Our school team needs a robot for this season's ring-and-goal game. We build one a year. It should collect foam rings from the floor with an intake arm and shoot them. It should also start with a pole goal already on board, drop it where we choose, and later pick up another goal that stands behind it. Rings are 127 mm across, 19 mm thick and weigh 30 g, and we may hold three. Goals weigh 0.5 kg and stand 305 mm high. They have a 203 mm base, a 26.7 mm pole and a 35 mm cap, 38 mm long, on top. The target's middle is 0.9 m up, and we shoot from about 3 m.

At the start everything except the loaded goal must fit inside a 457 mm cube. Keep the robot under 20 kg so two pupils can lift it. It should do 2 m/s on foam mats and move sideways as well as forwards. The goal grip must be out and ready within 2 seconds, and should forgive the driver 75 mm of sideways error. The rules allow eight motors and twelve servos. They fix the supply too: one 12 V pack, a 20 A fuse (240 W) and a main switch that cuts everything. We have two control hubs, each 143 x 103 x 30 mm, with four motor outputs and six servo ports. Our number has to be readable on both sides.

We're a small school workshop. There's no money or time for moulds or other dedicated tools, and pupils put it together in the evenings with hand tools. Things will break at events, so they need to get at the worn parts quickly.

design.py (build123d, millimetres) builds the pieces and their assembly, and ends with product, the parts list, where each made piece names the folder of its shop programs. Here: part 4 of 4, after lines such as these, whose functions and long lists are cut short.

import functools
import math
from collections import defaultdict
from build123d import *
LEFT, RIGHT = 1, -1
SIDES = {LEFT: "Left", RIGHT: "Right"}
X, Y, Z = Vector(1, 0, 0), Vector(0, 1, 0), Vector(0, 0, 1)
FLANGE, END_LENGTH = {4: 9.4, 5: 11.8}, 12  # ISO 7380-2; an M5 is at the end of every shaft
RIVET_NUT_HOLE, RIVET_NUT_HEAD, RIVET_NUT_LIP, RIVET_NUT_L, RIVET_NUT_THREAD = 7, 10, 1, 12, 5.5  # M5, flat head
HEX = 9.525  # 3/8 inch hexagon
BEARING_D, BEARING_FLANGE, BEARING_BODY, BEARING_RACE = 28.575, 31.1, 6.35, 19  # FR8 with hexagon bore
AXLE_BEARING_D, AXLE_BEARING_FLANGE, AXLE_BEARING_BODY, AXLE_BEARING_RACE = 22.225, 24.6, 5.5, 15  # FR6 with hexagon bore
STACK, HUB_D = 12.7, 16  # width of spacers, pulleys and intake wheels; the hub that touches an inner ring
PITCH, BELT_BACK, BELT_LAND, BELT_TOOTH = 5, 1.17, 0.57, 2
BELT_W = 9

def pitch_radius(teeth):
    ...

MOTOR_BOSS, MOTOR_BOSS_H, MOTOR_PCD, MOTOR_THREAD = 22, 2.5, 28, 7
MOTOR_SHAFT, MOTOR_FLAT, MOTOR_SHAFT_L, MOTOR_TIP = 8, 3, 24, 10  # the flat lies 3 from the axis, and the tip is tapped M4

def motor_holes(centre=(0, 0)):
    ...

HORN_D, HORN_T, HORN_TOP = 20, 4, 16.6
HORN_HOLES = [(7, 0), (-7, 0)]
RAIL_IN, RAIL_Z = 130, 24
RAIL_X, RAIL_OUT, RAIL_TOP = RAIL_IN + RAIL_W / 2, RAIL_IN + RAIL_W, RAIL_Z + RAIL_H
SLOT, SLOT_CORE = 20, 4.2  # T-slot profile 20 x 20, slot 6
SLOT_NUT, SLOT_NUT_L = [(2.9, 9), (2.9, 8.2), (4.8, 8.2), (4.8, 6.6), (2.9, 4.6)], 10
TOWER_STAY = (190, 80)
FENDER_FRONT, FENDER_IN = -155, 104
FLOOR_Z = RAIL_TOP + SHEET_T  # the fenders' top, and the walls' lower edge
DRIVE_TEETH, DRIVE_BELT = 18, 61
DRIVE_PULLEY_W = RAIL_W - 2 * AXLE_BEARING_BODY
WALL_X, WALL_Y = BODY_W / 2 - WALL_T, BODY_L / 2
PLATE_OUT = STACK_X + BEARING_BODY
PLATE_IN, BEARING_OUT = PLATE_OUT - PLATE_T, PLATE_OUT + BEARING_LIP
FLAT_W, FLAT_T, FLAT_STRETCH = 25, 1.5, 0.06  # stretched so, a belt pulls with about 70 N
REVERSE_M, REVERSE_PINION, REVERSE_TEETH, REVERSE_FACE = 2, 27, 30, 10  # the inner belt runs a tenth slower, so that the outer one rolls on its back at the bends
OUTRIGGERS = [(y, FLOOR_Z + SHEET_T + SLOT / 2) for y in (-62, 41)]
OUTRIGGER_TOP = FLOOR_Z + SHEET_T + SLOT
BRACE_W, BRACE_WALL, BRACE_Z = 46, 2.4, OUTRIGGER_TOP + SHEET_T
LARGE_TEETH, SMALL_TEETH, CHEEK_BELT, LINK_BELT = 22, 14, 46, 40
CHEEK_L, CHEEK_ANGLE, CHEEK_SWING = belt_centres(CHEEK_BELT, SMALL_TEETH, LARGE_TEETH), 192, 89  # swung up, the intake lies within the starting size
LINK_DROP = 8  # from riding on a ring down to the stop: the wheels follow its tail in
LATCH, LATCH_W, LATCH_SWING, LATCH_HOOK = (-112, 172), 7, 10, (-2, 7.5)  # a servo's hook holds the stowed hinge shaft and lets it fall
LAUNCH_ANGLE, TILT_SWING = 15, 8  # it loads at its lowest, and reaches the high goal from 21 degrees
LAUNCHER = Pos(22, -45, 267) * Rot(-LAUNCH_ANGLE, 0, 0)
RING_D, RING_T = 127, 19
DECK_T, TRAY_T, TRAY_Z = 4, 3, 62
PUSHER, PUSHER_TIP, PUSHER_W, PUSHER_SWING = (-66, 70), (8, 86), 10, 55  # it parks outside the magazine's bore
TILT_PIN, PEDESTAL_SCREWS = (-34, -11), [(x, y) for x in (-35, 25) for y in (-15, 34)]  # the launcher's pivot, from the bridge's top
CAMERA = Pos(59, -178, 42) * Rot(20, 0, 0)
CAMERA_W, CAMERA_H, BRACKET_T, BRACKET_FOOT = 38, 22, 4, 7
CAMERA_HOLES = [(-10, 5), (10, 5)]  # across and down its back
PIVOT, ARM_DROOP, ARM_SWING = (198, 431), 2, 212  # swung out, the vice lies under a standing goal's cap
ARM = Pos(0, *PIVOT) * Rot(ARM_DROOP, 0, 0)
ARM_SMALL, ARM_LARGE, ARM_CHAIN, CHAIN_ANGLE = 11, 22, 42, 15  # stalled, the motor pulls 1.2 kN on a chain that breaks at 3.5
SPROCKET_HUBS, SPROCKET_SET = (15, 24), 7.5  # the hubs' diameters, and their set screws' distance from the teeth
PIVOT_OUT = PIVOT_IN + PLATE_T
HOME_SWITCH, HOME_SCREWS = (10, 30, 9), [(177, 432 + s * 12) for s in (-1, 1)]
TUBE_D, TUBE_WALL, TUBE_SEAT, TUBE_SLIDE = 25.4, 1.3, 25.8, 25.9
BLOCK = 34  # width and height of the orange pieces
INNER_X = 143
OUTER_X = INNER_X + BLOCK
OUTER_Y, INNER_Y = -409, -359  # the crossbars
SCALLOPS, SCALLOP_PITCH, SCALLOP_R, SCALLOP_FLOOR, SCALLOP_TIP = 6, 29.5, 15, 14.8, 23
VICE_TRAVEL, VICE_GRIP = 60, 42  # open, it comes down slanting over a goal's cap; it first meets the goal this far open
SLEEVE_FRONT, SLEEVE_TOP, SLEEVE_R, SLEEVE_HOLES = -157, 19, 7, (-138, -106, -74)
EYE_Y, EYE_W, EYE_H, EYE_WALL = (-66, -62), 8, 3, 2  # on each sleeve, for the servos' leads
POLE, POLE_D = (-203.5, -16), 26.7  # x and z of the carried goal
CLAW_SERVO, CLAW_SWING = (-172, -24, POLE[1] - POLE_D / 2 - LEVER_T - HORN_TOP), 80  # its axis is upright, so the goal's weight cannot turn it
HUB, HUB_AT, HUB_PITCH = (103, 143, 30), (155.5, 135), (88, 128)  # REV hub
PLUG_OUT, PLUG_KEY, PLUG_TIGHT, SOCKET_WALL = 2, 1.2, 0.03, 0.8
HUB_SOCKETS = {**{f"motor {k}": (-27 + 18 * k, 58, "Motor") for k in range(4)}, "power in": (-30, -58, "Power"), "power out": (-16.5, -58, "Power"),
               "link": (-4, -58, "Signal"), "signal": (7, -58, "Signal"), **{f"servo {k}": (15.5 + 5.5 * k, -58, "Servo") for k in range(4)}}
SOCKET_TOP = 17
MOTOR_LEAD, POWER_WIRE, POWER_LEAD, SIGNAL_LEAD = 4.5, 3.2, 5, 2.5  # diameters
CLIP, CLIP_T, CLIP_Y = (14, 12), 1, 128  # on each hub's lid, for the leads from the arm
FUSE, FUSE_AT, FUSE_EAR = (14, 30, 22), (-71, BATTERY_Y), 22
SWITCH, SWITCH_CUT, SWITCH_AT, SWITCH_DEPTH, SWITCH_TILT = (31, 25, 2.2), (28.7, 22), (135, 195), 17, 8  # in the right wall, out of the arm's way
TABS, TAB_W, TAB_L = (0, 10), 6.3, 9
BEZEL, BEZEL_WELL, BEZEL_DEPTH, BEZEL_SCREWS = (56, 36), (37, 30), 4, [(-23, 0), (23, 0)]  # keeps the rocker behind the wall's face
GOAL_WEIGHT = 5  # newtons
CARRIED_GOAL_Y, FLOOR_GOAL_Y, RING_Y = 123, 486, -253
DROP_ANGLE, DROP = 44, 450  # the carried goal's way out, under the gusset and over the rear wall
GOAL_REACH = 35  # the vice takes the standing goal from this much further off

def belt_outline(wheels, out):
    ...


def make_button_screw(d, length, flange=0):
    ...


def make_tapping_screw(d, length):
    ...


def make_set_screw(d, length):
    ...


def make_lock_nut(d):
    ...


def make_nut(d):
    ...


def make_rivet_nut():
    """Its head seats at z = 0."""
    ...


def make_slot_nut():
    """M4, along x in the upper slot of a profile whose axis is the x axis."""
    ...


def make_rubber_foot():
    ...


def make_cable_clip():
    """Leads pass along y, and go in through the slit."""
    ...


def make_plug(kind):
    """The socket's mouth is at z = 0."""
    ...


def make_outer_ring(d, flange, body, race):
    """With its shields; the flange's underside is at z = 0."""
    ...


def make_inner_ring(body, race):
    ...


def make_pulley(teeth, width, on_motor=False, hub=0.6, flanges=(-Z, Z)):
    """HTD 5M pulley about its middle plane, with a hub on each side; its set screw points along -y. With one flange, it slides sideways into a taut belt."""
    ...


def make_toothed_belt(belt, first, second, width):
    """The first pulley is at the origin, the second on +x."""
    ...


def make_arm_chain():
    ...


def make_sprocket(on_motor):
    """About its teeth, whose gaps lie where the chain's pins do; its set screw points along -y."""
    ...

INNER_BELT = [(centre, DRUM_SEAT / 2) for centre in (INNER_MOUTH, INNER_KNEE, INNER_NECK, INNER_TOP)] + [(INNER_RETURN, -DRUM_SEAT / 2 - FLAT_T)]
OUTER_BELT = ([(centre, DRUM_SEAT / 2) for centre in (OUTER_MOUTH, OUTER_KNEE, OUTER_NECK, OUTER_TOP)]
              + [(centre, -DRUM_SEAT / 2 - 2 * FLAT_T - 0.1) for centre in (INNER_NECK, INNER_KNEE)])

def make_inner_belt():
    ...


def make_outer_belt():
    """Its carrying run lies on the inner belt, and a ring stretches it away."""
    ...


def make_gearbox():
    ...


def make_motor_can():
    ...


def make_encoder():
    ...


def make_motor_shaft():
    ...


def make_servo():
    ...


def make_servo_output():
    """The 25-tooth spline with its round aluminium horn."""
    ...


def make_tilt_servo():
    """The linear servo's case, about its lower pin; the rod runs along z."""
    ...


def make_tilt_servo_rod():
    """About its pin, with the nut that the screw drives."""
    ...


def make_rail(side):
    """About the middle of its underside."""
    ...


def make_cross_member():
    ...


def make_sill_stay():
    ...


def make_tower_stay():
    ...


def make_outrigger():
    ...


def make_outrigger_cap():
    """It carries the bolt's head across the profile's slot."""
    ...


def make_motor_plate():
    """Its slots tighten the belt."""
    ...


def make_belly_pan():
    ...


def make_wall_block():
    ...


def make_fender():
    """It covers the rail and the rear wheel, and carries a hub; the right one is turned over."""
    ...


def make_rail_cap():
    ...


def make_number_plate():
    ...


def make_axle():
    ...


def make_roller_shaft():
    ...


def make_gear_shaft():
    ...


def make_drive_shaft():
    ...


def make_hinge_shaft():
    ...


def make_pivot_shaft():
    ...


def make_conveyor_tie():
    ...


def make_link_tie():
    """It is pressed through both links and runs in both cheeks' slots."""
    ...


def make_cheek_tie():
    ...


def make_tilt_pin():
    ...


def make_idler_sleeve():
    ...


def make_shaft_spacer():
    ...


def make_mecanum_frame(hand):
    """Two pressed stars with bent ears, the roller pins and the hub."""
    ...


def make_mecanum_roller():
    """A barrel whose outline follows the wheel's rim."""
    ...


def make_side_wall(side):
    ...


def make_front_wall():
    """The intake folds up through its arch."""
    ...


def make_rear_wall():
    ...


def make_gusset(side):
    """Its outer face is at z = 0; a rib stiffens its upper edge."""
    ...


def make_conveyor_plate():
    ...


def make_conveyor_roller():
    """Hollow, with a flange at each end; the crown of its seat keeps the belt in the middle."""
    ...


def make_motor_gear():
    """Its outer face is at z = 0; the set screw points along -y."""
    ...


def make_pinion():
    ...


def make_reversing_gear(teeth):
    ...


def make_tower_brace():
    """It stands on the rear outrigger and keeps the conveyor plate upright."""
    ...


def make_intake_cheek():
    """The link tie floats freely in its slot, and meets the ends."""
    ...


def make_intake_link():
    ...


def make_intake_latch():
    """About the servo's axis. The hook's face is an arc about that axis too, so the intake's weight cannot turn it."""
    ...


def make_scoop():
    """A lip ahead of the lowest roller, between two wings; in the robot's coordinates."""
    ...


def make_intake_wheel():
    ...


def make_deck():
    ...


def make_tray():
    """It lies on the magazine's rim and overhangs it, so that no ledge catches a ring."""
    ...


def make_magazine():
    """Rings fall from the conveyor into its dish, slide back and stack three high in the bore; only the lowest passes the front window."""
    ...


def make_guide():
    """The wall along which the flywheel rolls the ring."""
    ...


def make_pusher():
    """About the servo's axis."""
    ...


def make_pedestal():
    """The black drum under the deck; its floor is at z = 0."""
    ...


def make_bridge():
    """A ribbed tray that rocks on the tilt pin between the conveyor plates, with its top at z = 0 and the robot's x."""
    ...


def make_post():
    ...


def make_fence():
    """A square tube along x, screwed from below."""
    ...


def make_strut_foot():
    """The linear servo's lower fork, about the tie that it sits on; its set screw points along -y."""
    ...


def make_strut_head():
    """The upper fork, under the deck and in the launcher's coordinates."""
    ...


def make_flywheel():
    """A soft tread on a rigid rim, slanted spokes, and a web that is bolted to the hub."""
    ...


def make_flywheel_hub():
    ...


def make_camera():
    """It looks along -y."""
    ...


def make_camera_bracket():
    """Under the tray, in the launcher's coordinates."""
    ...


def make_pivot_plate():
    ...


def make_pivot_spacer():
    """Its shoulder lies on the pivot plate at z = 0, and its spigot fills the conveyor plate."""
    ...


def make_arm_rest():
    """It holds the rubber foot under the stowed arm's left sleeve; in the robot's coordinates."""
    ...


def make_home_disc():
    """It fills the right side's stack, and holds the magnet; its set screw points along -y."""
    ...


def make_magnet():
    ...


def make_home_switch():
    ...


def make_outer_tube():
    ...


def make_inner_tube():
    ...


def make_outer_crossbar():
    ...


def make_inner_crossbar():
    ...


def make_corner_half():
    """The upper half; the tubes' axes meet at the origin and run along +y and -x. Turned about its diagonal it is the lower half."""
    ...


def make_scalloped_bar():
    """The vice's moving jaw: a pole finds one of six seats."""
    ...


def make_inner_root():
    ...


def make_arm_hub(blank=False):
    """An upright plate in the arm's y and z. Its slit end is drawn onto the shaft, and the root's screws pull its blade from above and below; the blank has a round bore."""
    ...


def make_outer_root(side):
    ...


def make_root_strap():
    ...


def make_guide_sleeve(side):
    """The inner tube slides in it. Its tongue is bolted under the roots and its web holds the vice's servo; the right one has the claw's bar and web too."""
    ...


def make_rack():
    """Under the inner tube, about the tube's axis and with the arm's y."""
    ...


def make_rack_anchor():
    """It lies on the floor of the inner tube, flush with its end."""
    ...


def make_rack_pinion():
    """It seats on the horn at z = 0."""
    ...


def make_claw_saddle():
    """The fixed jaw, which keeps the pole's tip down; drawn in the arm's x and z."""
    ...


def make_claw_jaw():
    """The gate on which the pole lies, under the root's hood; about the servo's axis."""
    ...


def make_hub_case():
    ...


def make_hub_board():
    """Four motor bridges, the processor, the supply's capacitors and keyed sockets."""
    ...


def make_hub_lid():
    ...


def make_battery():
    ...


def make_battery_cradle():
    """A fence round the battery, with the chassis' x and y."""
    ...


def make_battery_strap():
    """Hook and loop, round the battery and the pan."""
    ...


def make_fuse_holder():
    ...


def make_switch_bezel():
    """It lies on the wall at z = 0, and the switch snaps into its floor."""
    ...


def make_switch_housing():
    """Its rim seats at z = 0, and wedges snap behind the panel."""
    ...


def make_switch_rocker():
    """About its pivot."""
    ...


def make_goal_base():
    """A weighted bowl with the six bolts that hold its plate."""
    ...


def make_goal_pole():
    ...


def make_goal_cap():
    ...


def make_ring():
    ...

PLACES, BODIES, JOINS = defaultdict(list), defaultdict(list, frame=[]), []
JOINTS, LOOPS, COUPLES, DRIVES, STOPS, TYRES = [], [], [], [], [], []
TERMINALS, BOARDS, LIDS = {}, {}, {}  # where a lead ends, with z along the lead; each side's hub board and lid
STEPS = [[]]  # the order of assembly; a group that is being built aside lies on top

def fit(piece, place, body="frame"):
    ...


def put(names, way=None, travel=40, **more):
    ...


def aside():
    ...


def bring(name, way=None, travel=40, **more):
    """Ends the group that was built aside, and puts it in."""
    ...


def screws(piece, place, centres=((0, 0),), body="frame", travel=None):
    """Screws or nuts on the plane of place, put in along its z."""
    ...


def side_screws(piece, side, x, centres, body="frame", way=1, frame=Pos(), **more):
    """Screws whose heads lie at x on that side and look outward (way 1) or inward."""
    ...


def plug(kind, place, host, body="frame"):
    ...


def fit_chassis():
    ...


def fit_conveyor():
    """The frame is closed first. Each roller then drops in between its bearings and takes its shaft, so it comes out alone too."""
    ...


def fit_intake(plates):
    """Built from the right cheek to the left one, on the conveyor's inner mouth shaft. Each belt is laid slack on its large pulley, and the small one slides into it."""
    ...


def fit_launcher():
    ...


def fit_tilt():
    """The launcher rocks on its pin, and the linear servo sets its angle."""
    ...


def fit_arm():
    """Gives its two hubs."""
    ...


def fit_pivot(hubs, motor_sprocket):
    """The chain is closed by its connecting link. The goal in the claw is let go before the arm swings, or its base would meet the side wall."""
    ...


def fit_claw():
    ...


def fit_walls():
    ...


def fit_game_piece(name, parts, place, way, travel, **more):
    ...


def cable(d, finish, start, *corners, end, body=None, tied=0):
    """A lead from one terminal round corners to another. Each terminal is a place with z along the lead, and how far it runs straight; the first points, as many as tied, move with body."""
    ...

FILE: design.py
def fit_cables():
    """Each lead is tied to what it passes and near its plug."""

    def port(side, name, rise):
        x, y, kind = HUB_SOCKETS[name]
        return plug(kind, Pos(side * HUB_AT[0] + x, HUB_AT[1] + y, FLOOR_Z + SOCKET_TOP), BOARDS[side]), rise

    on_arm = lambda *point: (ARM * Pos(*point)).position
    gap, behind, cables = (PLATE_OUT + FENDER_IN) / 2, 209, []  # between conveyor plate and fender; between conveyor plate and rear wall
    for k, (word, side, low) in enumerate((("rear", LEFT, 53), ("rear", RIGHT, 53), ("front", LEFT, 59), ("front", RIGHT, 59))):
        tail, x, y, end = TERMINALS[f"{SIDES[side].lower()} {word} motor"], side * 3.2, TOWER_STAY[0] + SLOT / 2 + (k + 0.5) * (MOTOR_LEAD + 0.2), port(LEFT, f"motor {k}", 16 + 6 * k)
        ahead, beside = (89.5, 67.5) if side == LEFT else (95, 62)  # of the battery
        corners = [(x, -14, low)] * (word == "front") + [(x, ahead, low), (beside, ahead, low), (beside, y, low), (gap, y, low), (gap, y, end[0].position.Z + end[1])]
        cables.append(cable(MOTOR_LEAD, "black", (tail, abs(tail.position.X - x)), *corners, end=end))
    for motor, out, corners, name, rise in (("lower motor", 25, [(-73, behind, 166), (-100, behind, 166)], "motor 3", 42),
                                            ("upper motor", 25, [(-73, behind, 230), (-100, behind, 215)], "motor 2", 55),
                                            ("arm motor", 40, [(-72, 165, 385), (-74, 185, 300), (-105, behind, 262)], "motor 1", 75)):
        cables.append(cable(MOTOR_LEAD, "black", (TERMINALS[motor], out), *corners, end=port(RIGHT, name, rise)))
    corners = [(-50, -50, 160), (-120, -50, 160), (-203, 40, 138), (-203, 160, 140)]
    cables.append(cable(MOTOR_LEAD, "black", (TERMINALS["flywheel"], 19), *corners, end=port(RIGHT, "motor 0", 18), body="launcher", tied=3))

    top, slit = SLEEVE_TOP + EYE_H / 2, (INNER_X + BLOCK / 2 + OUTER_X - TUBE_D / 2) / 2  # the servo leads rise between sleeve and outer tube
    from_vice = [(slit, -83, -24), (slit, -83, top), (slit - 4, -68, top), (slit - 4, 13, top)]
    from_claw = [(slit, -75, -24), (slit, -75, top), (slit, 13, top)]
    lid, clips = FLOOR_Z + HUB[2], {LEFT: 172, RIGHT: -135}
    JOINS.extend([put(fit("Cable clip", Pos(x, CLIP_Y, lid)), Z), LIDS[side], "glue"] for side, x in clips.items())
    for body, side, way, name, off in (("left pinion", LEFT, from_vice, "servo 0", 0), ("right pinion", RIGHT, from_vice, "servo 1", 1.5), ("claw", RIGHT, from_claw, "servo 0", -1.5)):
        corners = [on_arm(side * x, y, z) for x, y, z in way] + [(side * way[-1][0], 205, 290)] + [(clips[side] + off, CLIP_Y + y, lid + CLIP_T + EYE_H / 2) for y in (22, -16)]
        cables.append(cable(SIGNAL_LEAD, "black", (TERMINALS[body], 20 if body == "claw" else 9), *corners, end=port(side, name, 53), body="arm", tied=len(way) + 2))
    cables.append(cable(SIGNAL_LEAD, "black", (TERMINALS["pusher"], 55), end=port(RIGHT, "servo 2", 50), body="launcher", tied=2))
    cables.append(cable(SIGNAL_LEAD, "black", (TERMINALS["latch"], 60), end=port(RIGHT, "servo 3", 40)))
    end = port(LEFT, "servo 1", 20)
    cables.append(cable(SIGNAL_LEAD, "black", (TERMINALS["tilt servo"], 52), (end[0].position.X, -104, 141), end=end, body="tilt servo", tied=2))
    sensor = Pos(2 - PIVOT_OUT - HOME_SWITCH[2], HOME_SCREWS[0][0], PIVOT[1] - 7) * Rot(180, 0, 0)
    cables.append(cable(SIGNAL_LEAD, "black", (sensor, 100), end=port(RIGHT, "signal", 55)))
    beside_deck = [(LAUNCHER * Pos(134, y, z)).position for y, z in ((-135, -DECK_T), (TILT_PIN[0], -DECK_T))]
    cables.append(cable(SIGNAL_LEAD, "black", (LAUNCHER * CAMERA * Pos(CAMERA_W / 2, 0, 4) * Rot(0, 90, 0), 56), *beside_deck, end=port(LEFT, "signal", 70), body="launcher", tied=4))

    plus, minus = (TERMINALS["battery"] * Pos(x, 0, 0) for x in (2.5, -2.5))
    fuse = [Pos(FUSE_AT[0], FUSE_AT[1] + end * (FUSE[1] / 2 - 2.5), RAIL_Z + FUSE[2]) for end in (-1, 1)]
    tabs = [Pos(BEZEL_DEPTH + SWITCH_DEPTH + TAB_L / 2 - WALL_X, SWITCH_AT[0] + y, SWITCH_AT[1] - TAB_W / 2) * Rot(180, 0, 0) for y in TABS]
    inlet, _ = port(RIGHT, "power in", 0)
    cables += [cable(POWER_WIRE, "red", (plus, 10), end=(fuse[0], 17)),
               cable(POWER_WIRE, "red", (fuse[1], 14), (FUSE_AT[0], 205, 60), (FUSE_AT[0], behind, 132), (tabs[1].position.X, behind, 132), end=(tabs[1], 25)),
               cable(POWER_WIRE, "red", (tabs[0], 25), end=(inlet * Pos(-2.5, 0, 0), 36)),
               cable(POWER_WIRE, "black", (minus, 10), (-gap, 87, 61), (-gap, 87, 150), (-112, 56, 150), end=(inlet * Pos(2.5, 0, 0), 28))]
    for d, names, y, rise in ((POWER_LEAD, ("power out", "power in"), 108, 19), (SIGNAL_LEAD, ("link", "link"), 97, 28)):
        start, high = port(RIGHT, names[0], rise), FLOOR_Z + SOCKET_TOP + PLUG_OUT + rise
        cables.append(cable(d, "black", start, (-gap, y, high), (-gap, y, 72), (gap, y, 72), (gap, y, high), end=port(LEFT, names[1], rise)))
    return cables


SERVO_RATING = {"rated": 0.55, "peak": 1.65, "speed": 315}  # on the hubs' 5 V


def fit_robot():
    fit_chassis()
    aside()
    plates, motor_sprocket = fit_conveyor()
    fit_intake(plates)
    bring("conveyor", Z, 200)
    for side in SIDES:
        # The cap on the rear left outrigger slides in under the brace
        put([fit("Outrigger cap", Pos(side * PLATE_OUT, y, OUTRIGGER_TOP) * Rot(0, 0, 90 - 90 * side)) for y, _ in OUTRIGGERS], X * side, 70)
        screws("Screw M5x45", Pos(side * RAIL_X, 0, BRACE_Z), [(0, y) for y, _ in OUTRIGGERS])
        side_screws("Screw M5x16", side, PLATE_IN, [TOWER_STAY], way=-1)
    aside()
    bring("launcher", fit_launcher(), 330)
    fit_tilt()
    aside()
    hubs = fit_arm()
    bring("arm", Z, 120)
    fit_pivot(hubs, motor_sprocket)
    goal = ("Goal base", "Goal pole", "Goal cap")
    held, out = ARM * Pos(POLE[0], CARRIED_GOAL_Y, POLE[1]) * Rot(90, 0, 0) * Rot(0, 0, 30), Y.rotate(Axis.X, -DROP_ANGLE)
    put(fit_game_piece("carried goal", goal, held, out, DROP, loose=True, after={"claw": CLAW_SWING}), out, DROP)
    fit_claw()
    cables = fit_cables()
    fit_walls()
    put(fit_game_piece("floor goal", goal, Pos(0, FLOOR_GOAL_Y, 0) * Rot(0, 0, 35), Y, 300, loose=True), Y)
    put(fit_game_piece("ring", ["Ring"], Pos(0, RING_Y, RING_T / 2), -Y, 160, loose=True), -Y, 160)
    return cables


def copies(piece, shape):
    return [place * shape for place in PLACES[piece]]


# ======== Parts list

ALUMINIUM, HARD_ALUMINIUM, PROFILE, SHEET, PRINTED, SINTERED = "aluminium 6061-T6", "aluminium 7075-T6", "aluminium 6063-T6", "aluminium 5052-H32", "PETG", "PA12"
BLACK, WHITE, GREY, PALE, ORANGE, GREEN = "#161616 plastic", "#f2f1e8 plastic", "#5c5c5c plastic", "#a8a69a plastic", "#fbb030 plastic", "#17a817 rubber"
TUBE = "dark grey anodised aluminium"


def made(material, finish, *names):
    return {name: {"folder": name.lower().replace(" ", "_"), "material": material, "finish": finish} for name in names}


def bought(name, material, finish, grams, **more):
    return {"bought": name, "material": material, "finish": finish, "grams": grams, **more}


def tapped(d, start, end):
    return {"male": False, "d": d, "pitch": {3: 0.5, 4: 0.7, 5: 0.8}[d], "from": start, "to": end}


def gearmotor_parts(kind, name, gearbox_grams, colour="#c9bfae"):
    threads, tip = [tapped(3, (*c, 0), (*c, -MOTOR_THREAD)) for c in motor_holes()], tapped(4, (0, 0, MOTOR_SHAFT_L), (0, 0, MOTOR_SHAFT_L - MOTOR_TIP))
    return {f"{kind} gearbox": bought(name, "steel", f"{colour} paint", gearbox_grams, threads=threads), f"{kind} motor": bought(name, "steel", "#efefea paint", 215),
            f"{kind} encoder": bought(name, "PA6", "#55554f plastic", 12), f"{kind} motor shaft": bought(name, "steel C45", "steel", 13, threads=[tip])}


def pulley_part(teeth, bore, grams):
    return bought(f"timing pulley HTD 5M, {teeth} teeth, bore {bore}", ALUMINIUM, "#3a3a3a paint", grams, threads=[tapped(3, (0, HEX / 2 if "hex" in bore else MOTOR_FLAT, 0), (0, pitch_radius(teeth) - 3, 0))])


def sprocket_part(teeth, bore, hub, material, grams):
    thread = tapped(4, (0, HEX / 2 if "hex" in bore else MOTOR_FLAT, SPROCKET_SET), (0, hub / 2, SPROCKET_SET))
    return bought(f"chain sprocket 04C (number 25), {teeth} teeth, bore {bore}", material, "#3a3a3a paint", grams, threads=[thread])


def flanged_screw(d, length, grams):
    thread = tapped(d, (0, 0, 0), (0, 0, -length)) | {"male": True}
    return bought(f"flanged button head screw ISO 7380-2 M{d} x {length}, with thread-locking patch", "bolt steel 23MnB4", "steel", grams, threads=[thread])


def belt_part(teeth, width):
    return bought(f"timing belt HTD 5M, {width} wide, endless, {teeth * PITCH} long, {teeth} teeth", "rubber", "#3c3c3a rubber", round(teeth * width * 0.017, 1), flexible=True)


def flat_belt_part(wheels):
    length = round(belt_outline(wheels, FLAT_T / 2).outer_wire().length / (1 + FLAT_STRETCH))
    return bought(f"elastic flat belt, polyurethane {FLAT_W} x {FLAT_T}, butt-welded, {length} long", "rubber", "#4a4a48 rubber", round(length * 0.045), flexible=True)


def standard_screws():
    """Those in metal threads without a lock nut go in with a thread locker that polycarbonate bears; it is not listed as a join"""
    norms = {"Screw": "ISO7380", "Set screw": "ISO4026", "Tapping screw": "TAPPING", "Lock nut": "ISO10511", "Nut": "ISO4032"}
    return {piece: {"bought": f"{norms[kind]} {size}", "finish": "steel" if size in ("M4x12", "M3x35") else "blackened steel"}
            for piece in PLACES for kind, _, size in [piece.rpartition(" ")] if kind in norms}


MECANUM, SERVO, REV_HUB, GOAL = "mecanum wheel 98 x 50, nine rollers, 3/8 in hexagon hub", "hobby servo standard 60 g, digital, 270 deg, 2 N m, 6 V, round horn", "REV hub 12 V 20 A, four motor and six servo ports", "wobble goal, game piece"
BEARING, AXLE_BEARING, MAIN_SWITCH = "flanged ball bearing FR8ZZ, 3/8 in hexagon bore", "flanged ball bearing FR6ZZ, 3/8 in hexagon bore", "rocker switch 31 x 25, 1-pole, 12 V 20 A"
LINEAR_SERVO = "linear servo actuator with lead screw, 50 stroke, 63:1, 100 N, 20 mm/s, 6 V 0.65 A"

if __name__ == "__main__":
    cables = fit_robot()
    assembly = Compound(children=[
        *copies("Left rail", make_rail(LEFT)),  # Left rail
        *copies("Right rail", make_rail(RIGHT)),  # Right rail
        *copies("Cross member", make_cross_member()),  # Cross member
        *copies("Sill stay", make_sill_stay()),  # Sill stay
        *copies("Tower stay", make_tower_stay()),  # Tower stay
        *copies("Outrigger", make_outrigger()),  # Outrigger
        *copies("Outrigger cap", make_outrigger_cap()),  # Outrigger cap
        *copies("Motor plate", make_motor_plate()),  # Motor plate
        *copies("Belly pan", make_belly_pan()),  # Belly pan
        *copies("Fender", make_fender()),  # Fender
        *copies("Rail cap", make_rail_cap()),  # Rail cap
        *copies("Number plate", make_number_plate()),  # Number plate
        *copies("Wall block", make_wall_block()),  # Wall block
        *copies("Left side wall", make_side_wall(LEFT)),  # Left side wall
        *copies("Right side wall", make_side_wall(RIGHT)),  # Right side wall
        *copies("Front wall", make_front_wall()),  # Front wall
        *copies("Rear wall", make_rear_wall()),  # Rear wall
        *copies("Left gusset", make_gusset(LEFT)),  # Left gusset
        *copies("Right gusset", make_gusset(RIGHT)),  # Right gusset
        *copies("Axle", make_axle()),  # Axle
        *copies("Roller shaft", make_roller_shaft()),  # Roller shaft
        *copies("Gear shaft", make_gear_shaft()),  # Gear shaft
        *copies("Drive shaft", make_drive_shaft()),  # Drive shaft
        *copies("Hinge shaft", make_hinge_shaft()),  # Hinge shaft
        *copies("Pivot shaft", make_pivot_shaft()),  # Pivot shaft
        *copies("Conveyor plate", make_conveyor_plate()),  # Conveyor plate
        *copies("Conveyor tie", make_conveyor_tie()),  # Conveyor tie
        *copies("Conveyor roller", make_conveyor_roller()),  # Conveyor roller
        *copies("Idler sleeve", make_idler_sleeve()),  # Idler sleeve
        *copies("Motor gear", make_motor_gear()),  # Motor gear
        *copies("Pinion", make_pinion()),  # Pinion
        *copies("Reversing pinion", make_reversing_gear(REVERSE_PINION)),  # Reversing pinion
        *copies("Reversing gear", make_reversing_gear(REVERSE_TEETH)),  # Reversing gear
        *copies("Tower brace", make_tower_brace()),  # Tower brace
        *copies("Intake cheek", make_intake_cheek()),  # Intake cheek
        *copies("Intake link", make_intake_link()),  # Intake link
        *copies("Cheek tie", make_cheek_tie()),  # Cheek tie
        *copies("Link tie", make_link_tie()),  # Link tie
        *copies("Intake latch", make_intake_latch()),  # Intake latch
        *copies("Scoop", make_scoop()),  # Scoop
        *copies("Shaft spacer", make_shaft_spacer()),  # Shaft spacer
        *copies("Deck", make_deck()),  # Deck
        *copies("Tray", make_tray()),  # Tray
        *copies("Magazine", make_magazine()),  # Magazine
        *copies("Guide", make_guide()),  # Guide
        *copies("Pusher", make_pusher()),  # Pusher
        *copies("Pedestal", make_pedestal()),  # Pedestal
        *copies("Bridge", make_bridge()),  # Bridge
        *copies("Post", make_post()),  # Post
        *copies("Fence", make_fence()),  # Fence
        *copies("Tilt pin", make_tilt_pin()),  # Tilt pin
        *copies("Strut foot", make_strut_foot()),  # Strut foot
        *copies("Strut head", make_strut_head()),  # Strut head
        *copies("Flywheel hub", make_flywheel_hub()),  # Flywheel hub
        *copies("Camera bracket", make_camera_bracket()),  # Camera bracket
        *copies("Pivot plate", make_pivot_plate()),  # Pivot plate
        *copies("Pivot spacer", make_pivot_spacer()),  # Pivot spacer
        *copies("Home disc", make_home_disc()),  # Home disc
        *copies("Outer tube", make_outer_tube()),  # Outer tube
        *copies("Inner tube", make_inner_tube()),  # Inner tube
        *copies("Outer crossbar", make_outer_crossbar()),  # Outer crossbar
        *copies("Inner crossbar", make_inner_crossbar()),  # Inner crossbar
        *copies("Corner half", make_corner_half()),  # Corner half
        *copies("Scalloped bar", make_scalloped_bar()),  # Scalloped bar
        *copies("Inner root", make_inner_root()),  # Inner root
        *copies("Left outer root", make_outer_root(LEFT)),  # Left outer root
        *copies("Right outer root", make_outer_root(RIGHT)),  # Right outer root
        *copies("Arm hub", make_arm_hub()),  # Arm hub
        *copies("Root strap", make_root_strap()),  # Root strap
        *copies("Left sleeve", make_guide_sleeve(LEFT)),  # Left sleeve
        *copies("Right sleeve", make_guide_sleeve(RIGHT)),  # Right sleeve
        *copies("Rack", make_rack()),  # Rack
        *copies("Rack pinion", make_rack_pinion()),  # Rack pinion
        *copies("Claw saddle", make_claw_saddle()),  # Claw saddle
        *copies("Claw jaw", make_claw_jaw()),  # Claw jaw
        *copies("Battery cradle", make_battery_cradle()),  # Battery cradle
        *copies("Rack anchor", make_rack_anchor()),  # Rack anchor
        *copies("Arm rest", make_arm_rest()),  # Arm rest
        *copies("Switch bezel", make_switch_bezel()),  # Switch bezel
        *copies("Left hand mecanum frame", make_mecanum_frame(LEFT)),  # Left hand mecanum frame
        *copies("Right hand mecanum frame", make_mecanum_frame(RIGHT)),  # Right hand mecanum frame
        *copies("Mecanum roller", make_mecanum_roller()),  # Mecanum roller
        *copies("Drive gearbox", make_gearbox()),  # Drive gearbox
        *copies("Drive motor", make_motor_can()),  # Drive motor
        *copies("Drive encoder", make_encoder()),  # Drive encoder
        *copies("Drive motor shaft", make_motor_shaft()),  # Drive motor shaft
        *copies("Conveyor gearbox", make_gearbox()),  # Conveyor gearbox
        *copies("Conveyor motor", make_motor_can()),  # Conveyor motor
        *copies("Conveyor encoder", make_encoder()),  # Conveyor encoder
        *copies("Conveyor motor shaft", make_motor_shaft()),  # Conveyor motor shaft
        *copies("Flywheel gearbox", make_gearbox()),  # Flywheel gearbox
        *copies("Flywheel motor", make_motor_can()),  # Flywheel motor
        *copies("Flywheel encoder", make_encoder()),  # Flywheel encoder
        *copies("Flywheel motor shaft", make_motor_shaft()),  # Flywheel motor shaft
        *copies("Arm gearbox", make_gearbox()),  # Arm gearbox
        *copies("Arm motor", make_motor_can()),  # Arm motor
        *copies("Arm encoder", make_encoder()),  # Arm encoder
        *copies("Arm motor shaft", make_motor_shaft()),  # Arm motor shaft
        *copies("Servo", make_servo()),  # Servo
        *copies("Servo output", make_servo_output()),  # Servo output
        *copies("Tilt servo", make_tilt_servo()),  # Tilt servo
        *copies("Tilt servo rod", make_tilt_servo_rod()),  # Tilt servo rod
        *copies("Bearing outer ring", make_outer_ring(BEARING_D, BEARING_FLANGE, BEARING_BODY, BEARING_RACE)),  # Bearing outer ring
        *copies("Bearing inner ring", make_inner_ring(BEARING_BODY, BEARING_RACE)),  # Bearing inner ring
        *copies("Axle bearing outer ring", make_outer_ring(AXLE_BEARING_D, AXLE_BEARING_FLANGE, AXLE_BEARING_BODY, AXLE_BEARING_RACE)),  # Axle bearing outer ring
        *copies("Axle bearing inner ring", make_inner_ring(AXLE_BEARING_BODY, AXLE_BEARING_RACE)),  # Axle bearing inner ring
        *copies("Axle pulley", make_pulley(DRIVE_TEETH, DRIVE_PULLEY_W - 1.2)),  # Axle pulley
        *copies("Drive pulley", make_pulley(DRIVE_TEETH, DRIVE_PULLEY_W - 1.2, on_motor=True, flanges=[-Z])),  # Drive pulley
        *copies("Large intake pulley", make_pulley(LARGE_TEETH, STACK - 0.8, hub=0.4)),  # Large intake pulley
        *copies("Small intake pulley", make_pulley(SMALL_TEETH, STACK - 0.8, hub=0.4, flanges=[Z])),  # Small intake pulley
        *copies("Arm motor sprocket", make_sprocket(on_motor=True)),  # Arm motor sprocket
        *copies("Arm sprocket", make_sprocket(on_motor=False)),  # Arm sprocket
        *copies("Drive belt", make_toothed_belt(DRIVE_BELT, DRIVE_TEETH, DRIVE_TEETH, BELT_W)),  # Drive belt
        *copies("Cheek belt", make_toothed_belt(CHEEK_BELT, LARGE_TEETH, SMALL_TEETH, BELT_W)),  # Cheek belt
        *copies("Link belt", make_toothed_belt(LINK_BELT, LARGE_TEETH, SMALL_TEETH, BELT_W)),  # Link belt
        *copies("Arm chain", make_arm_chain()),  # Arm chain
        *copies("Inner belt", make_inner_belt()),  # Inner belt
        *copies("Outer belt", make_outer_belt()),  # Outer belt
        *copies("Intake wheel", make_intake_wheel()),  # Intake wheel
        *copies("Flywheel", make_flywheel()),  # Flywheel
        *copies("Camera", make_camera()),  # Camera
        *copies("Home switch", make_home_switch()),  # Home switch
        *copies("Magnet", make_magnet()),  # Magnet
        *copies("Rubber foot", make_rubber_foot()),  # Rubber foot
        *copies("Cable clip", make_cable_clip()),  # Cable clip
        *copies("Rivet nut", make_rivet_nut()),  # Rivet nut
        *copies("Slot nut", make_slot_nut()),  # Slot nut
        *copies("Hub case", make_hub_case()),  # Hub case
        *copies("Hub board", make_hub_board()),  # Hub board
        *copies("Hub lid", make_hub_lid()),  # Hub lid
        *copies("Battery", make_battery()),  # Battery
        *copies("Battery strap", make_battery_strap()),  # Battery strap
        *copies("Fuse holder", make_fuse_holder()),  # Fuse holder
        *copies("Main switch", make_switch_housing()),  # Main switch
        *copies("Switch rocker", make_switch_rocker()),  # Switch rocker
        *copies("Goal base", make_goal_base()),  # Goal base
        *copies("Goal pole", make_goal_pole()),  # Goal pole
        *copies("Goal cap", make_goal_cap()),  # Goal cap
        *copies("Ring", make_ring()),  # Ring
        *copies("End screw", make_button_screw(5, END_LENGTH, FLANGE[5])),  # End screw
        *copies("Flanged screw M4x8", make_button_screw(4, 8, FLANGE[4])),  # Flanged screw M4x8
        *copies("Flanged screw M5x20", make_button_screw(5, 20, FLANGE[5])),  # Flanged screw M5x20
        *copies("Lock nut M3", make_lock_nut(3)),  # Lock nut M3
        *copies("Lock nut M4", make_lock_nut(4)),  # Lock nut M4
        *copies("Nut M3", make_nut(3)),  # Nut M3
        *copies("Nut M4", make_nut(4)),  # Nut M4
        *copies("Motor plug", make_plug("Motor")),  # Motor plug
        *copies("Power plug", make_plug("Power")),  # Power plug
        *copies("Signal plug", make_plug("Signal")),  # Signal plug
        *copies("Servo plug", make_plug("Servo")),  # Servo plug
        *copies("Screw M3x6", make_button_screw(3, 6)),  # Screw M3x6
        *copies("Screw M3x8", make_button_screw(3, 8)),  # Screw M3x8
        *copies("Screw M3x10", make_button_screw(3, 10)),  # Screw M3x10
        *copies("Screw M3x12", make_button_screw(3, 12)),  # Screw M3x12
        *copies("Screw M3x16", make_button_screw(3, 16)),  # Screw M3x16
        *copies("Screw M3x20", make_button_screw(3, 20)),  # Screw M3x20
        *copies("Screw M3x35", make_button_screw(3, 35)),  # Screw M3x35
        *copies("Screw M4x8", make_button_screw(4, 8)),  # Screw M4x8
        *copies("Screw M4x12", make_button_screw(4, 12)),  # Screw M4x12
        *copies("Screw M4x16", make_button_screw(4, 16)),  # Screw M4x16
        *copies("Screw M4x30", make_button_screw(4, 30)),  # Screw M4x30
        *copies("Screw M4x40", make_button_screw(4, 40)),  # Screw M4x40
        *copies("Screw M5x12", make_button_screw(5, 12)),  # Screw M5x12
        *copies("Screw M5x16", make_button_screw(5, 16)),  # Screw M5x16
        *copies("Screw M5x45", make_button_screw(5, 45)),  # Screw M5x45
        *copies("Set screw M3x5", make_set_screw(3, 5)),  # Set screw M3x5
        *copies("Set screw M4x8", make_set_screw(4, 8)),  # Set screw M4x8
        *copies("Tapping screw 2.9x9.5", make_tapping_screw(2.9, 9.5)),  # Tapping screw 2.9x9.5
        *copies("Tapping screw 2.9x13", make_tapping_screw(2.9, 13)),  # Tapping screw 2.9x13
        *copies("Tapping screw 2.9x16", make_tapping_screw(2.9, 16)),  # Tapping screw 2.9x16
        *copies("Tapping screw 3.5x13", make_tapping_screw(3.5, 13)),  # Tapping screw 3.5x13
        *copies("Tapping screw 3.5x16", make_tapping_screw(3.5, 16)),  # Tapping screw 3.5x16
        *copies("Tapping screw 3.5x22", make_tapping_screw(3.5, 22)),  # Tapping screw 3.5x22
    ])
    product = {
        "name": "Ring-shooting competition robot with intake arm",
        "yearly": 1,
        "pieces": {
            **made(ALUMINIUM, "aluminium", "Left rail", "Right rail", "Idler sleeve", "Flywheel hub", "Pivot plate"),
            **made(PROFILE, "aluminium", "Cross member", "Sill stay", "Tower stay", "Outrigger"),
            **made(SHEET, "aluminium", "Motor plate", "Rail cap", "Outrigger cap", "Root strap"),
            **made("PC", "clear", "Belly pan", "Wall block", "Left side wall", "Right side wall", "Front wall", "Rear wall", "Conveyor plate", "Intake cheek", "Deck"),
            **made(PRINTED, "clear", "Scoop"),
            **made("ABS", "#2a2a2a plastic", "Fender"),
            **made("ABS", BLACK, "Number plate"),
            **made(PRINTED, BLACK, "Left gusset", "Right gusset", "Tower brace", "Shaft spacer", "Bridge", "Post", "Camera bracket", "Home disc",
                   "Battery cradle", "Rack anchor", "Arm rest", "Switch bezel"),
            **made("steel C45", "steel", "Axle", "Pinion"),
            **made(HARD_ALUMINIUM, "aluminium", "Roller shaft", "Gear shaft", "Drive shaft", "Hinge shaft", "Motor gear", "Cheek tie", "Link tie", "Tilt pin",
                   "Pivot spacer", "Arm hub"),
            **made("steel C45", "blackened steel", "Pivot shaft"),
            **made(HARD_ALUMINIUM, "black anodised aluminium", "Conveyor tie"),
            **made(SINTERED, WHITE, "Conveyor roller"),
            **made(PRINTED, WHITE, "Reversing pinion", "Reversing gear", "Intake latch", "Guide", "Pusher", "Strut foot", "Strut head"),
            **made("acetal (POM)", GREY, "Intake link"),
            **made("HDPE", BLACK, "Tray"),
            **made(SINTERED, BLACK, "Magazine", "Pedestal", "Left sleeve", "Right sleeve"),
            **made(PROFILE, "white paint", "Fence"),
            **made(ALUMINIUM, TUBE, "Outer tube", "Inner tube", "Outer crossbar", "Inner crossbar"),
            **made(PRINTED, ORANGE, "Corner half", "Scalloped bar", "Inner root", "Left outer root", "Right outer root"),
            **made(SINTERED, GREY, "Rack"),
            **made(SINTERED, PALE, "Rack pinion"),
            **made(PRINTED, PALE, "Claw saddle", "Claw jaw"),
            "Left hand mecanum frame": bought(MECANUM, "steel and aluminium", "#6b635d paint", 250),
            "Right hand mecanum frame": bought(MECANUM, "steel and aluminium", "#6b635d paint", 250),
            "Mecanum roller": bought(MECANUM, "polyurethane rubber", "#e9e7da rubber", 11),
            **gearmotor_parts("Drive", "planetary gear motor 36 mm, 12 V, 13.7:1, 435 rpm, 0.5 N m, 9 A stall, encoder", 135),
            **gearmotor_parts("Conveyor", "planetary gear motor 36 mm, 12 V, 26.9:1, 223 rpm, 1 N m, 9 A stall, encoder", 135, "#2e2e2e"),
            **gearmotor_parts("Flywheel", "motor 36 mm with bearing head, 12 V, 1:1, 5800 rpm, 0.04 N m, 9 A stall, encoder", 75),
            **gearmotor_parts("Arm", "planetary gear motor 36 mm, 12 V, 139:1, 43 rpm, 4.2 N m, 9 A stall, encoder", 170),
            "Servo": bought(SERVO, "PA6-GF30", BLACK, 58),
            "Servo output": bought(SERVO, "aluminium", "aluminium", 5, threads=[tapped(3, (*c, HORN_TOP), (*c, HORN_TOP - HORN_T)) for c in HORN_HOLES]),
            "Tilt servo": bought(LINEAR_SERVO, "PA6-GF30", "#e4e4de plastic", 44),
            "Tilt servo rod": bought(LINEAR_SERVO, "aluminium", "aluminium", 12),
            "Bearing outer ring": bought(BEARING, "bearing steel 100Cr6", "steel", 14),
            "Bearing inner ring": bought(BEARING, "bearing steel 100Cr6", "steel", 9),
            "Axle bearing outer ring": bought(AXLE_BEARING, "bearing steel 100Cr6", "steel", 8),
            "Axle bearing inner ring": bought(AXLE_BEARING, "bearing steel 100Cr6", "steel", 4),
            "Axle pulley": pulley_part(DRIVE_TEETH, "3/8 in hexagon", 17),
            "Drive pulley": pulley_part(DRIVE_TEETH, "8 with flat, one flange", 17),
            "Large intake pulley": pulley_part(LARGE_TEETH, "3/8 in hexagon", 24),
            "Small intake pulley": pulley_part(SMALL_TEETH, "3/8 in hexagon, one flange", 8),
            "Arm motor sprocket": sprocket_part(ARM_SMALL, "8 with flat", SPROCKET_HUBS[0], "steel C45", 19),
            "Arm sprocket": sprocket_part(ARM_LARGE, "3/8 in hexagon", SPROCKET_HUBS[1], HARD_ALUMINIUM, 33),
            "Drive belt": belt_part(DRIVE_BELT, BELT_W),
            "Cheek belt": belt_part(CHEEK_BELT, BELT_W),
            "Link belt": belt_part(LINK_BELT, BELT_W),
            "Arm chain": bought(f"roller chain 04C (number 25), {ARM_CHAIN} links with connecting link", "steel", "blackened steel", 40),
            "Inner belt": flat_belt_part(INNER_BELT),
            "Outer belt": flat_belt_part(OUTER_BELT),
            "Intake wheel": bought("compliant wheel 2 in x 1/2 in, 35A, 3/8 in hexagon bore", "TPU", GREEN, 15),
            "Flywheel": bought("wheel 100 x 25, 35A tread on a rigid core, four bolt holes, 8000 rpm", "TPU tread on PC", GREEN, 105),
            "Camera": bought("USB camera 38 mm, 5 V 1 W", "ABS", BLACK, 35, threads=[tapped(3, (x, CAMERA_W / 2, -down), (x, CAMERA_W / 2 - 8, -down)) for x, down in CAMERA_HOLES]),
            "Home switch": bought("magnetic limit sensor, Hall effect, 3.3 V", "ABS", BLACK, 4),
            "Magnet": {"bought": "MAGNET 6x3"},
            "Rubber foot": bought("tapered rubber bumper, 20 across, 15 high, moulded-in washer, bore 4.3", "rubber", "black rubber", 4.8),
            "Cable clip": bought("self-adhesive cable clip 14 x 12", "PA6", BLACK, 0.3),
            "Rivet nut": bought("blind rivet nut M5, flat head, sheet 0.5-3, steel", "zinc steel", "zinc steel", 2, threads=[tapped(5, (0, 0, RIVET_NUT_THREAD - RIVET_NUT_L), (0, 0, -RIVET_NUT_L))]),
            "Slot nut": bought("sliding nut M4 for profile 20 x 20", "zinc steel", "zinc steel", 2.2, threads=[tapped(4, (0, 0, SLOT_NUT[0][1]), (0, 0, SLOT_NUT[-1][1]))]),
            "Hub case": bought(REV_HUB, "ABS", "#2c2c2c plastic", 75),
            "Hub board": bought(REV_HUB, "FR4", "#1d6b35 plastic", 90),
            "Hub lid": bought(REV_HUB, "ABS", "#4b4b48 plastic", 44),
            "Motor plug": bought("keyed plug, six-way, motor 10 A and encoder", "PA6", WHITE, 1.5),
            "Power plug": bought("keyed plug XT30, two-way, 30 A", "PA6", "#e8c21a plastic", 1.5),
            "Signal plug": bought("keyed plug, four-way, signal", "PA6", WHITE, 0.5),
            "Servo plug": bought("keyed servo plug, three-way, 3 A", "PA6", BLACK, 0.5),
            "Battery": bought("battery pack NiMH 12 V 3 Ah, slim, XT30 plug", "steel cells in PVC sleeve", BLACK, 567),
            "Battery strap": bought("hook-and-loop strap 20 x 300", "fabric", "black fabric", 5, flexible=True),
            "Fuse holder": bought("blade fuse holder with fuse 20 A", "PA6", BLACK, 14, threads=[tapped(3, (0, e * FUSE_EAR, 0), (0, e * FUSE_EAR, 5)) for e in (-1, 1)]),
            "Main switch": bought(MAIN_SWITCH, "PA6", BLACK, 9),
            "Switch rocker": bought(MAIN_SWITCH, "PA6", "#c0281e plastic", 3),
            "Goal base": bought(GOAL, "ABS with ballast", "#5d5c58 plastic", 300, prop=True),
            "Goal pole": bought(GOAL, "PVC", "#0538c8 plastic", 130, prop=True),
            "Goal cap": bought(GOAL, "PVC", "#e6e8f5 plastic", 20, prop=True),
            "Ring": bought("foam ring 127 x 19, game piece", "foam", "#ff7a00 rubber", 30, prop=True),
            "End screw": flanged_screw(5, END_LENGTH, 3),
            "Flanged screw M4x8": flanged_screw(4, 8, 1.4),
            "Flanged screw M5x20": flanged_screw(5, 20, 4),
            **standard_screws(),
        },
        "bodies": BODIES,
        "joins": JOINS,
        "joints": JOINTS,
        "stops": STOPS,
        "loops": LOOPS,
        "couples": COUPLES,
        "drives": DRIVES,
        "rolls": {"along": [0, -1, 0], "wheels": TYRES},  # it also runs sideways and turns on the spot

        "tools": [{"on": "Scalloped bar-1", "at": (ARM * Pos(0, INNER_Y - SCALLOP_FLOOR - POLE_D / 2)).position, "payload_kg": 0.5},
                  {"on": "Claw jaw-1", "at": (ARM * Pos(POLE[0], CLAW_SERVO[1], POLE[1])).position, "payload_kg": 0.5}],
        # 12 V, 20 A: battery, fuse, main switch (the stop: it cuts every drive), right hub, left hub; 14 AWG on XT30 plugs. The game's rules prescribe
        #   this one pack, fuse and switch. The controller reads each bridge's current and cuts the drives back to 18 A in all, the wheels first.
        # 5 V, 5 A from each hub, 2 A to each pair of ports: its servos; the left hub's also feeds the camera. 3.3 V, 0.5 A from each hub: its encoders and the home switch.
        # Left hub, with processor, radio and inertial sensor: bridges 0 to 3 (10 A each, 18 AWG) and their encoder inputs take the left rear,
        #   right rear, left front and right front motor; servo ports 0 and 1 the left vice servo and the tilt servo; the signal port the camera (USB).
        # Right hub, on RS485 (link): bridges 0 to 3 and their encoder inputs take the flywheel, arm, upper and lower conveyor motor; servo ports
        #   0 to 3 the claw, the right vice servo, the pusher and the latch; the signal port the arm's home switch. The bridges brake by shorting.
        # The flywheel's speed loop holds it to 5800 rpm; on a full pack, 14 V, the motor can't pass 6800.
        "cables": cables,
        "order": STEPS[0],
        "show": [{"move": {"intake arm": CHEEK_SWING, "intake link": -LINK_DROP}, "seconds": 0.5},
                 {"move": {"latch": LATCH_SWING}, "seconds": 0.2},
                 {"move": {"latch": 0}, "seconds": 0.2},
                 {"move": {"intake arm": 0, "intake link": 0}, "seconds": 0.4},
                 {"move": {"roll": 250, "floor goal": 250, "conveyor": -1080}, "seconds": 1},
                 {"move": {"tilt": TILT_SWING, "flywheel": -1080}, "seconds": 0.6},
                 {"move": {"flywheel": -1800, "pusher": PUSHER_SWING}, "seconds": 0.4},
                 {"move": {"tilt": 0, "pusher": 0, "claw": CLAW_SWING}, "seconds": 0.6},
                 {"move": {"carried goal": DROP}, "seconds": 0.4},
                 {"move": {"roll": GOAL_REACH, "floor goal": GOAL_REACH, "arm": 150, "vice": VICE_TRAVEL}, "seconds": 1.2},
                 {"move": {"arm": ARM_SWING - 1}, "seconds": 0.5},
                 {"move": {"vice": VICE_GRIP}, "seconds": 0.5}],
        "carries": [{"on": ["Scalloped bar-1"], "newtons": 2 * GOAL_WEIGHT}],  # a goal, and as much again for the swing
        "spec": {"grams": 15000, "volts": 12, "watts": 240, "loads": [{"joint": "arm", "newton_metres": 7}]},
    }
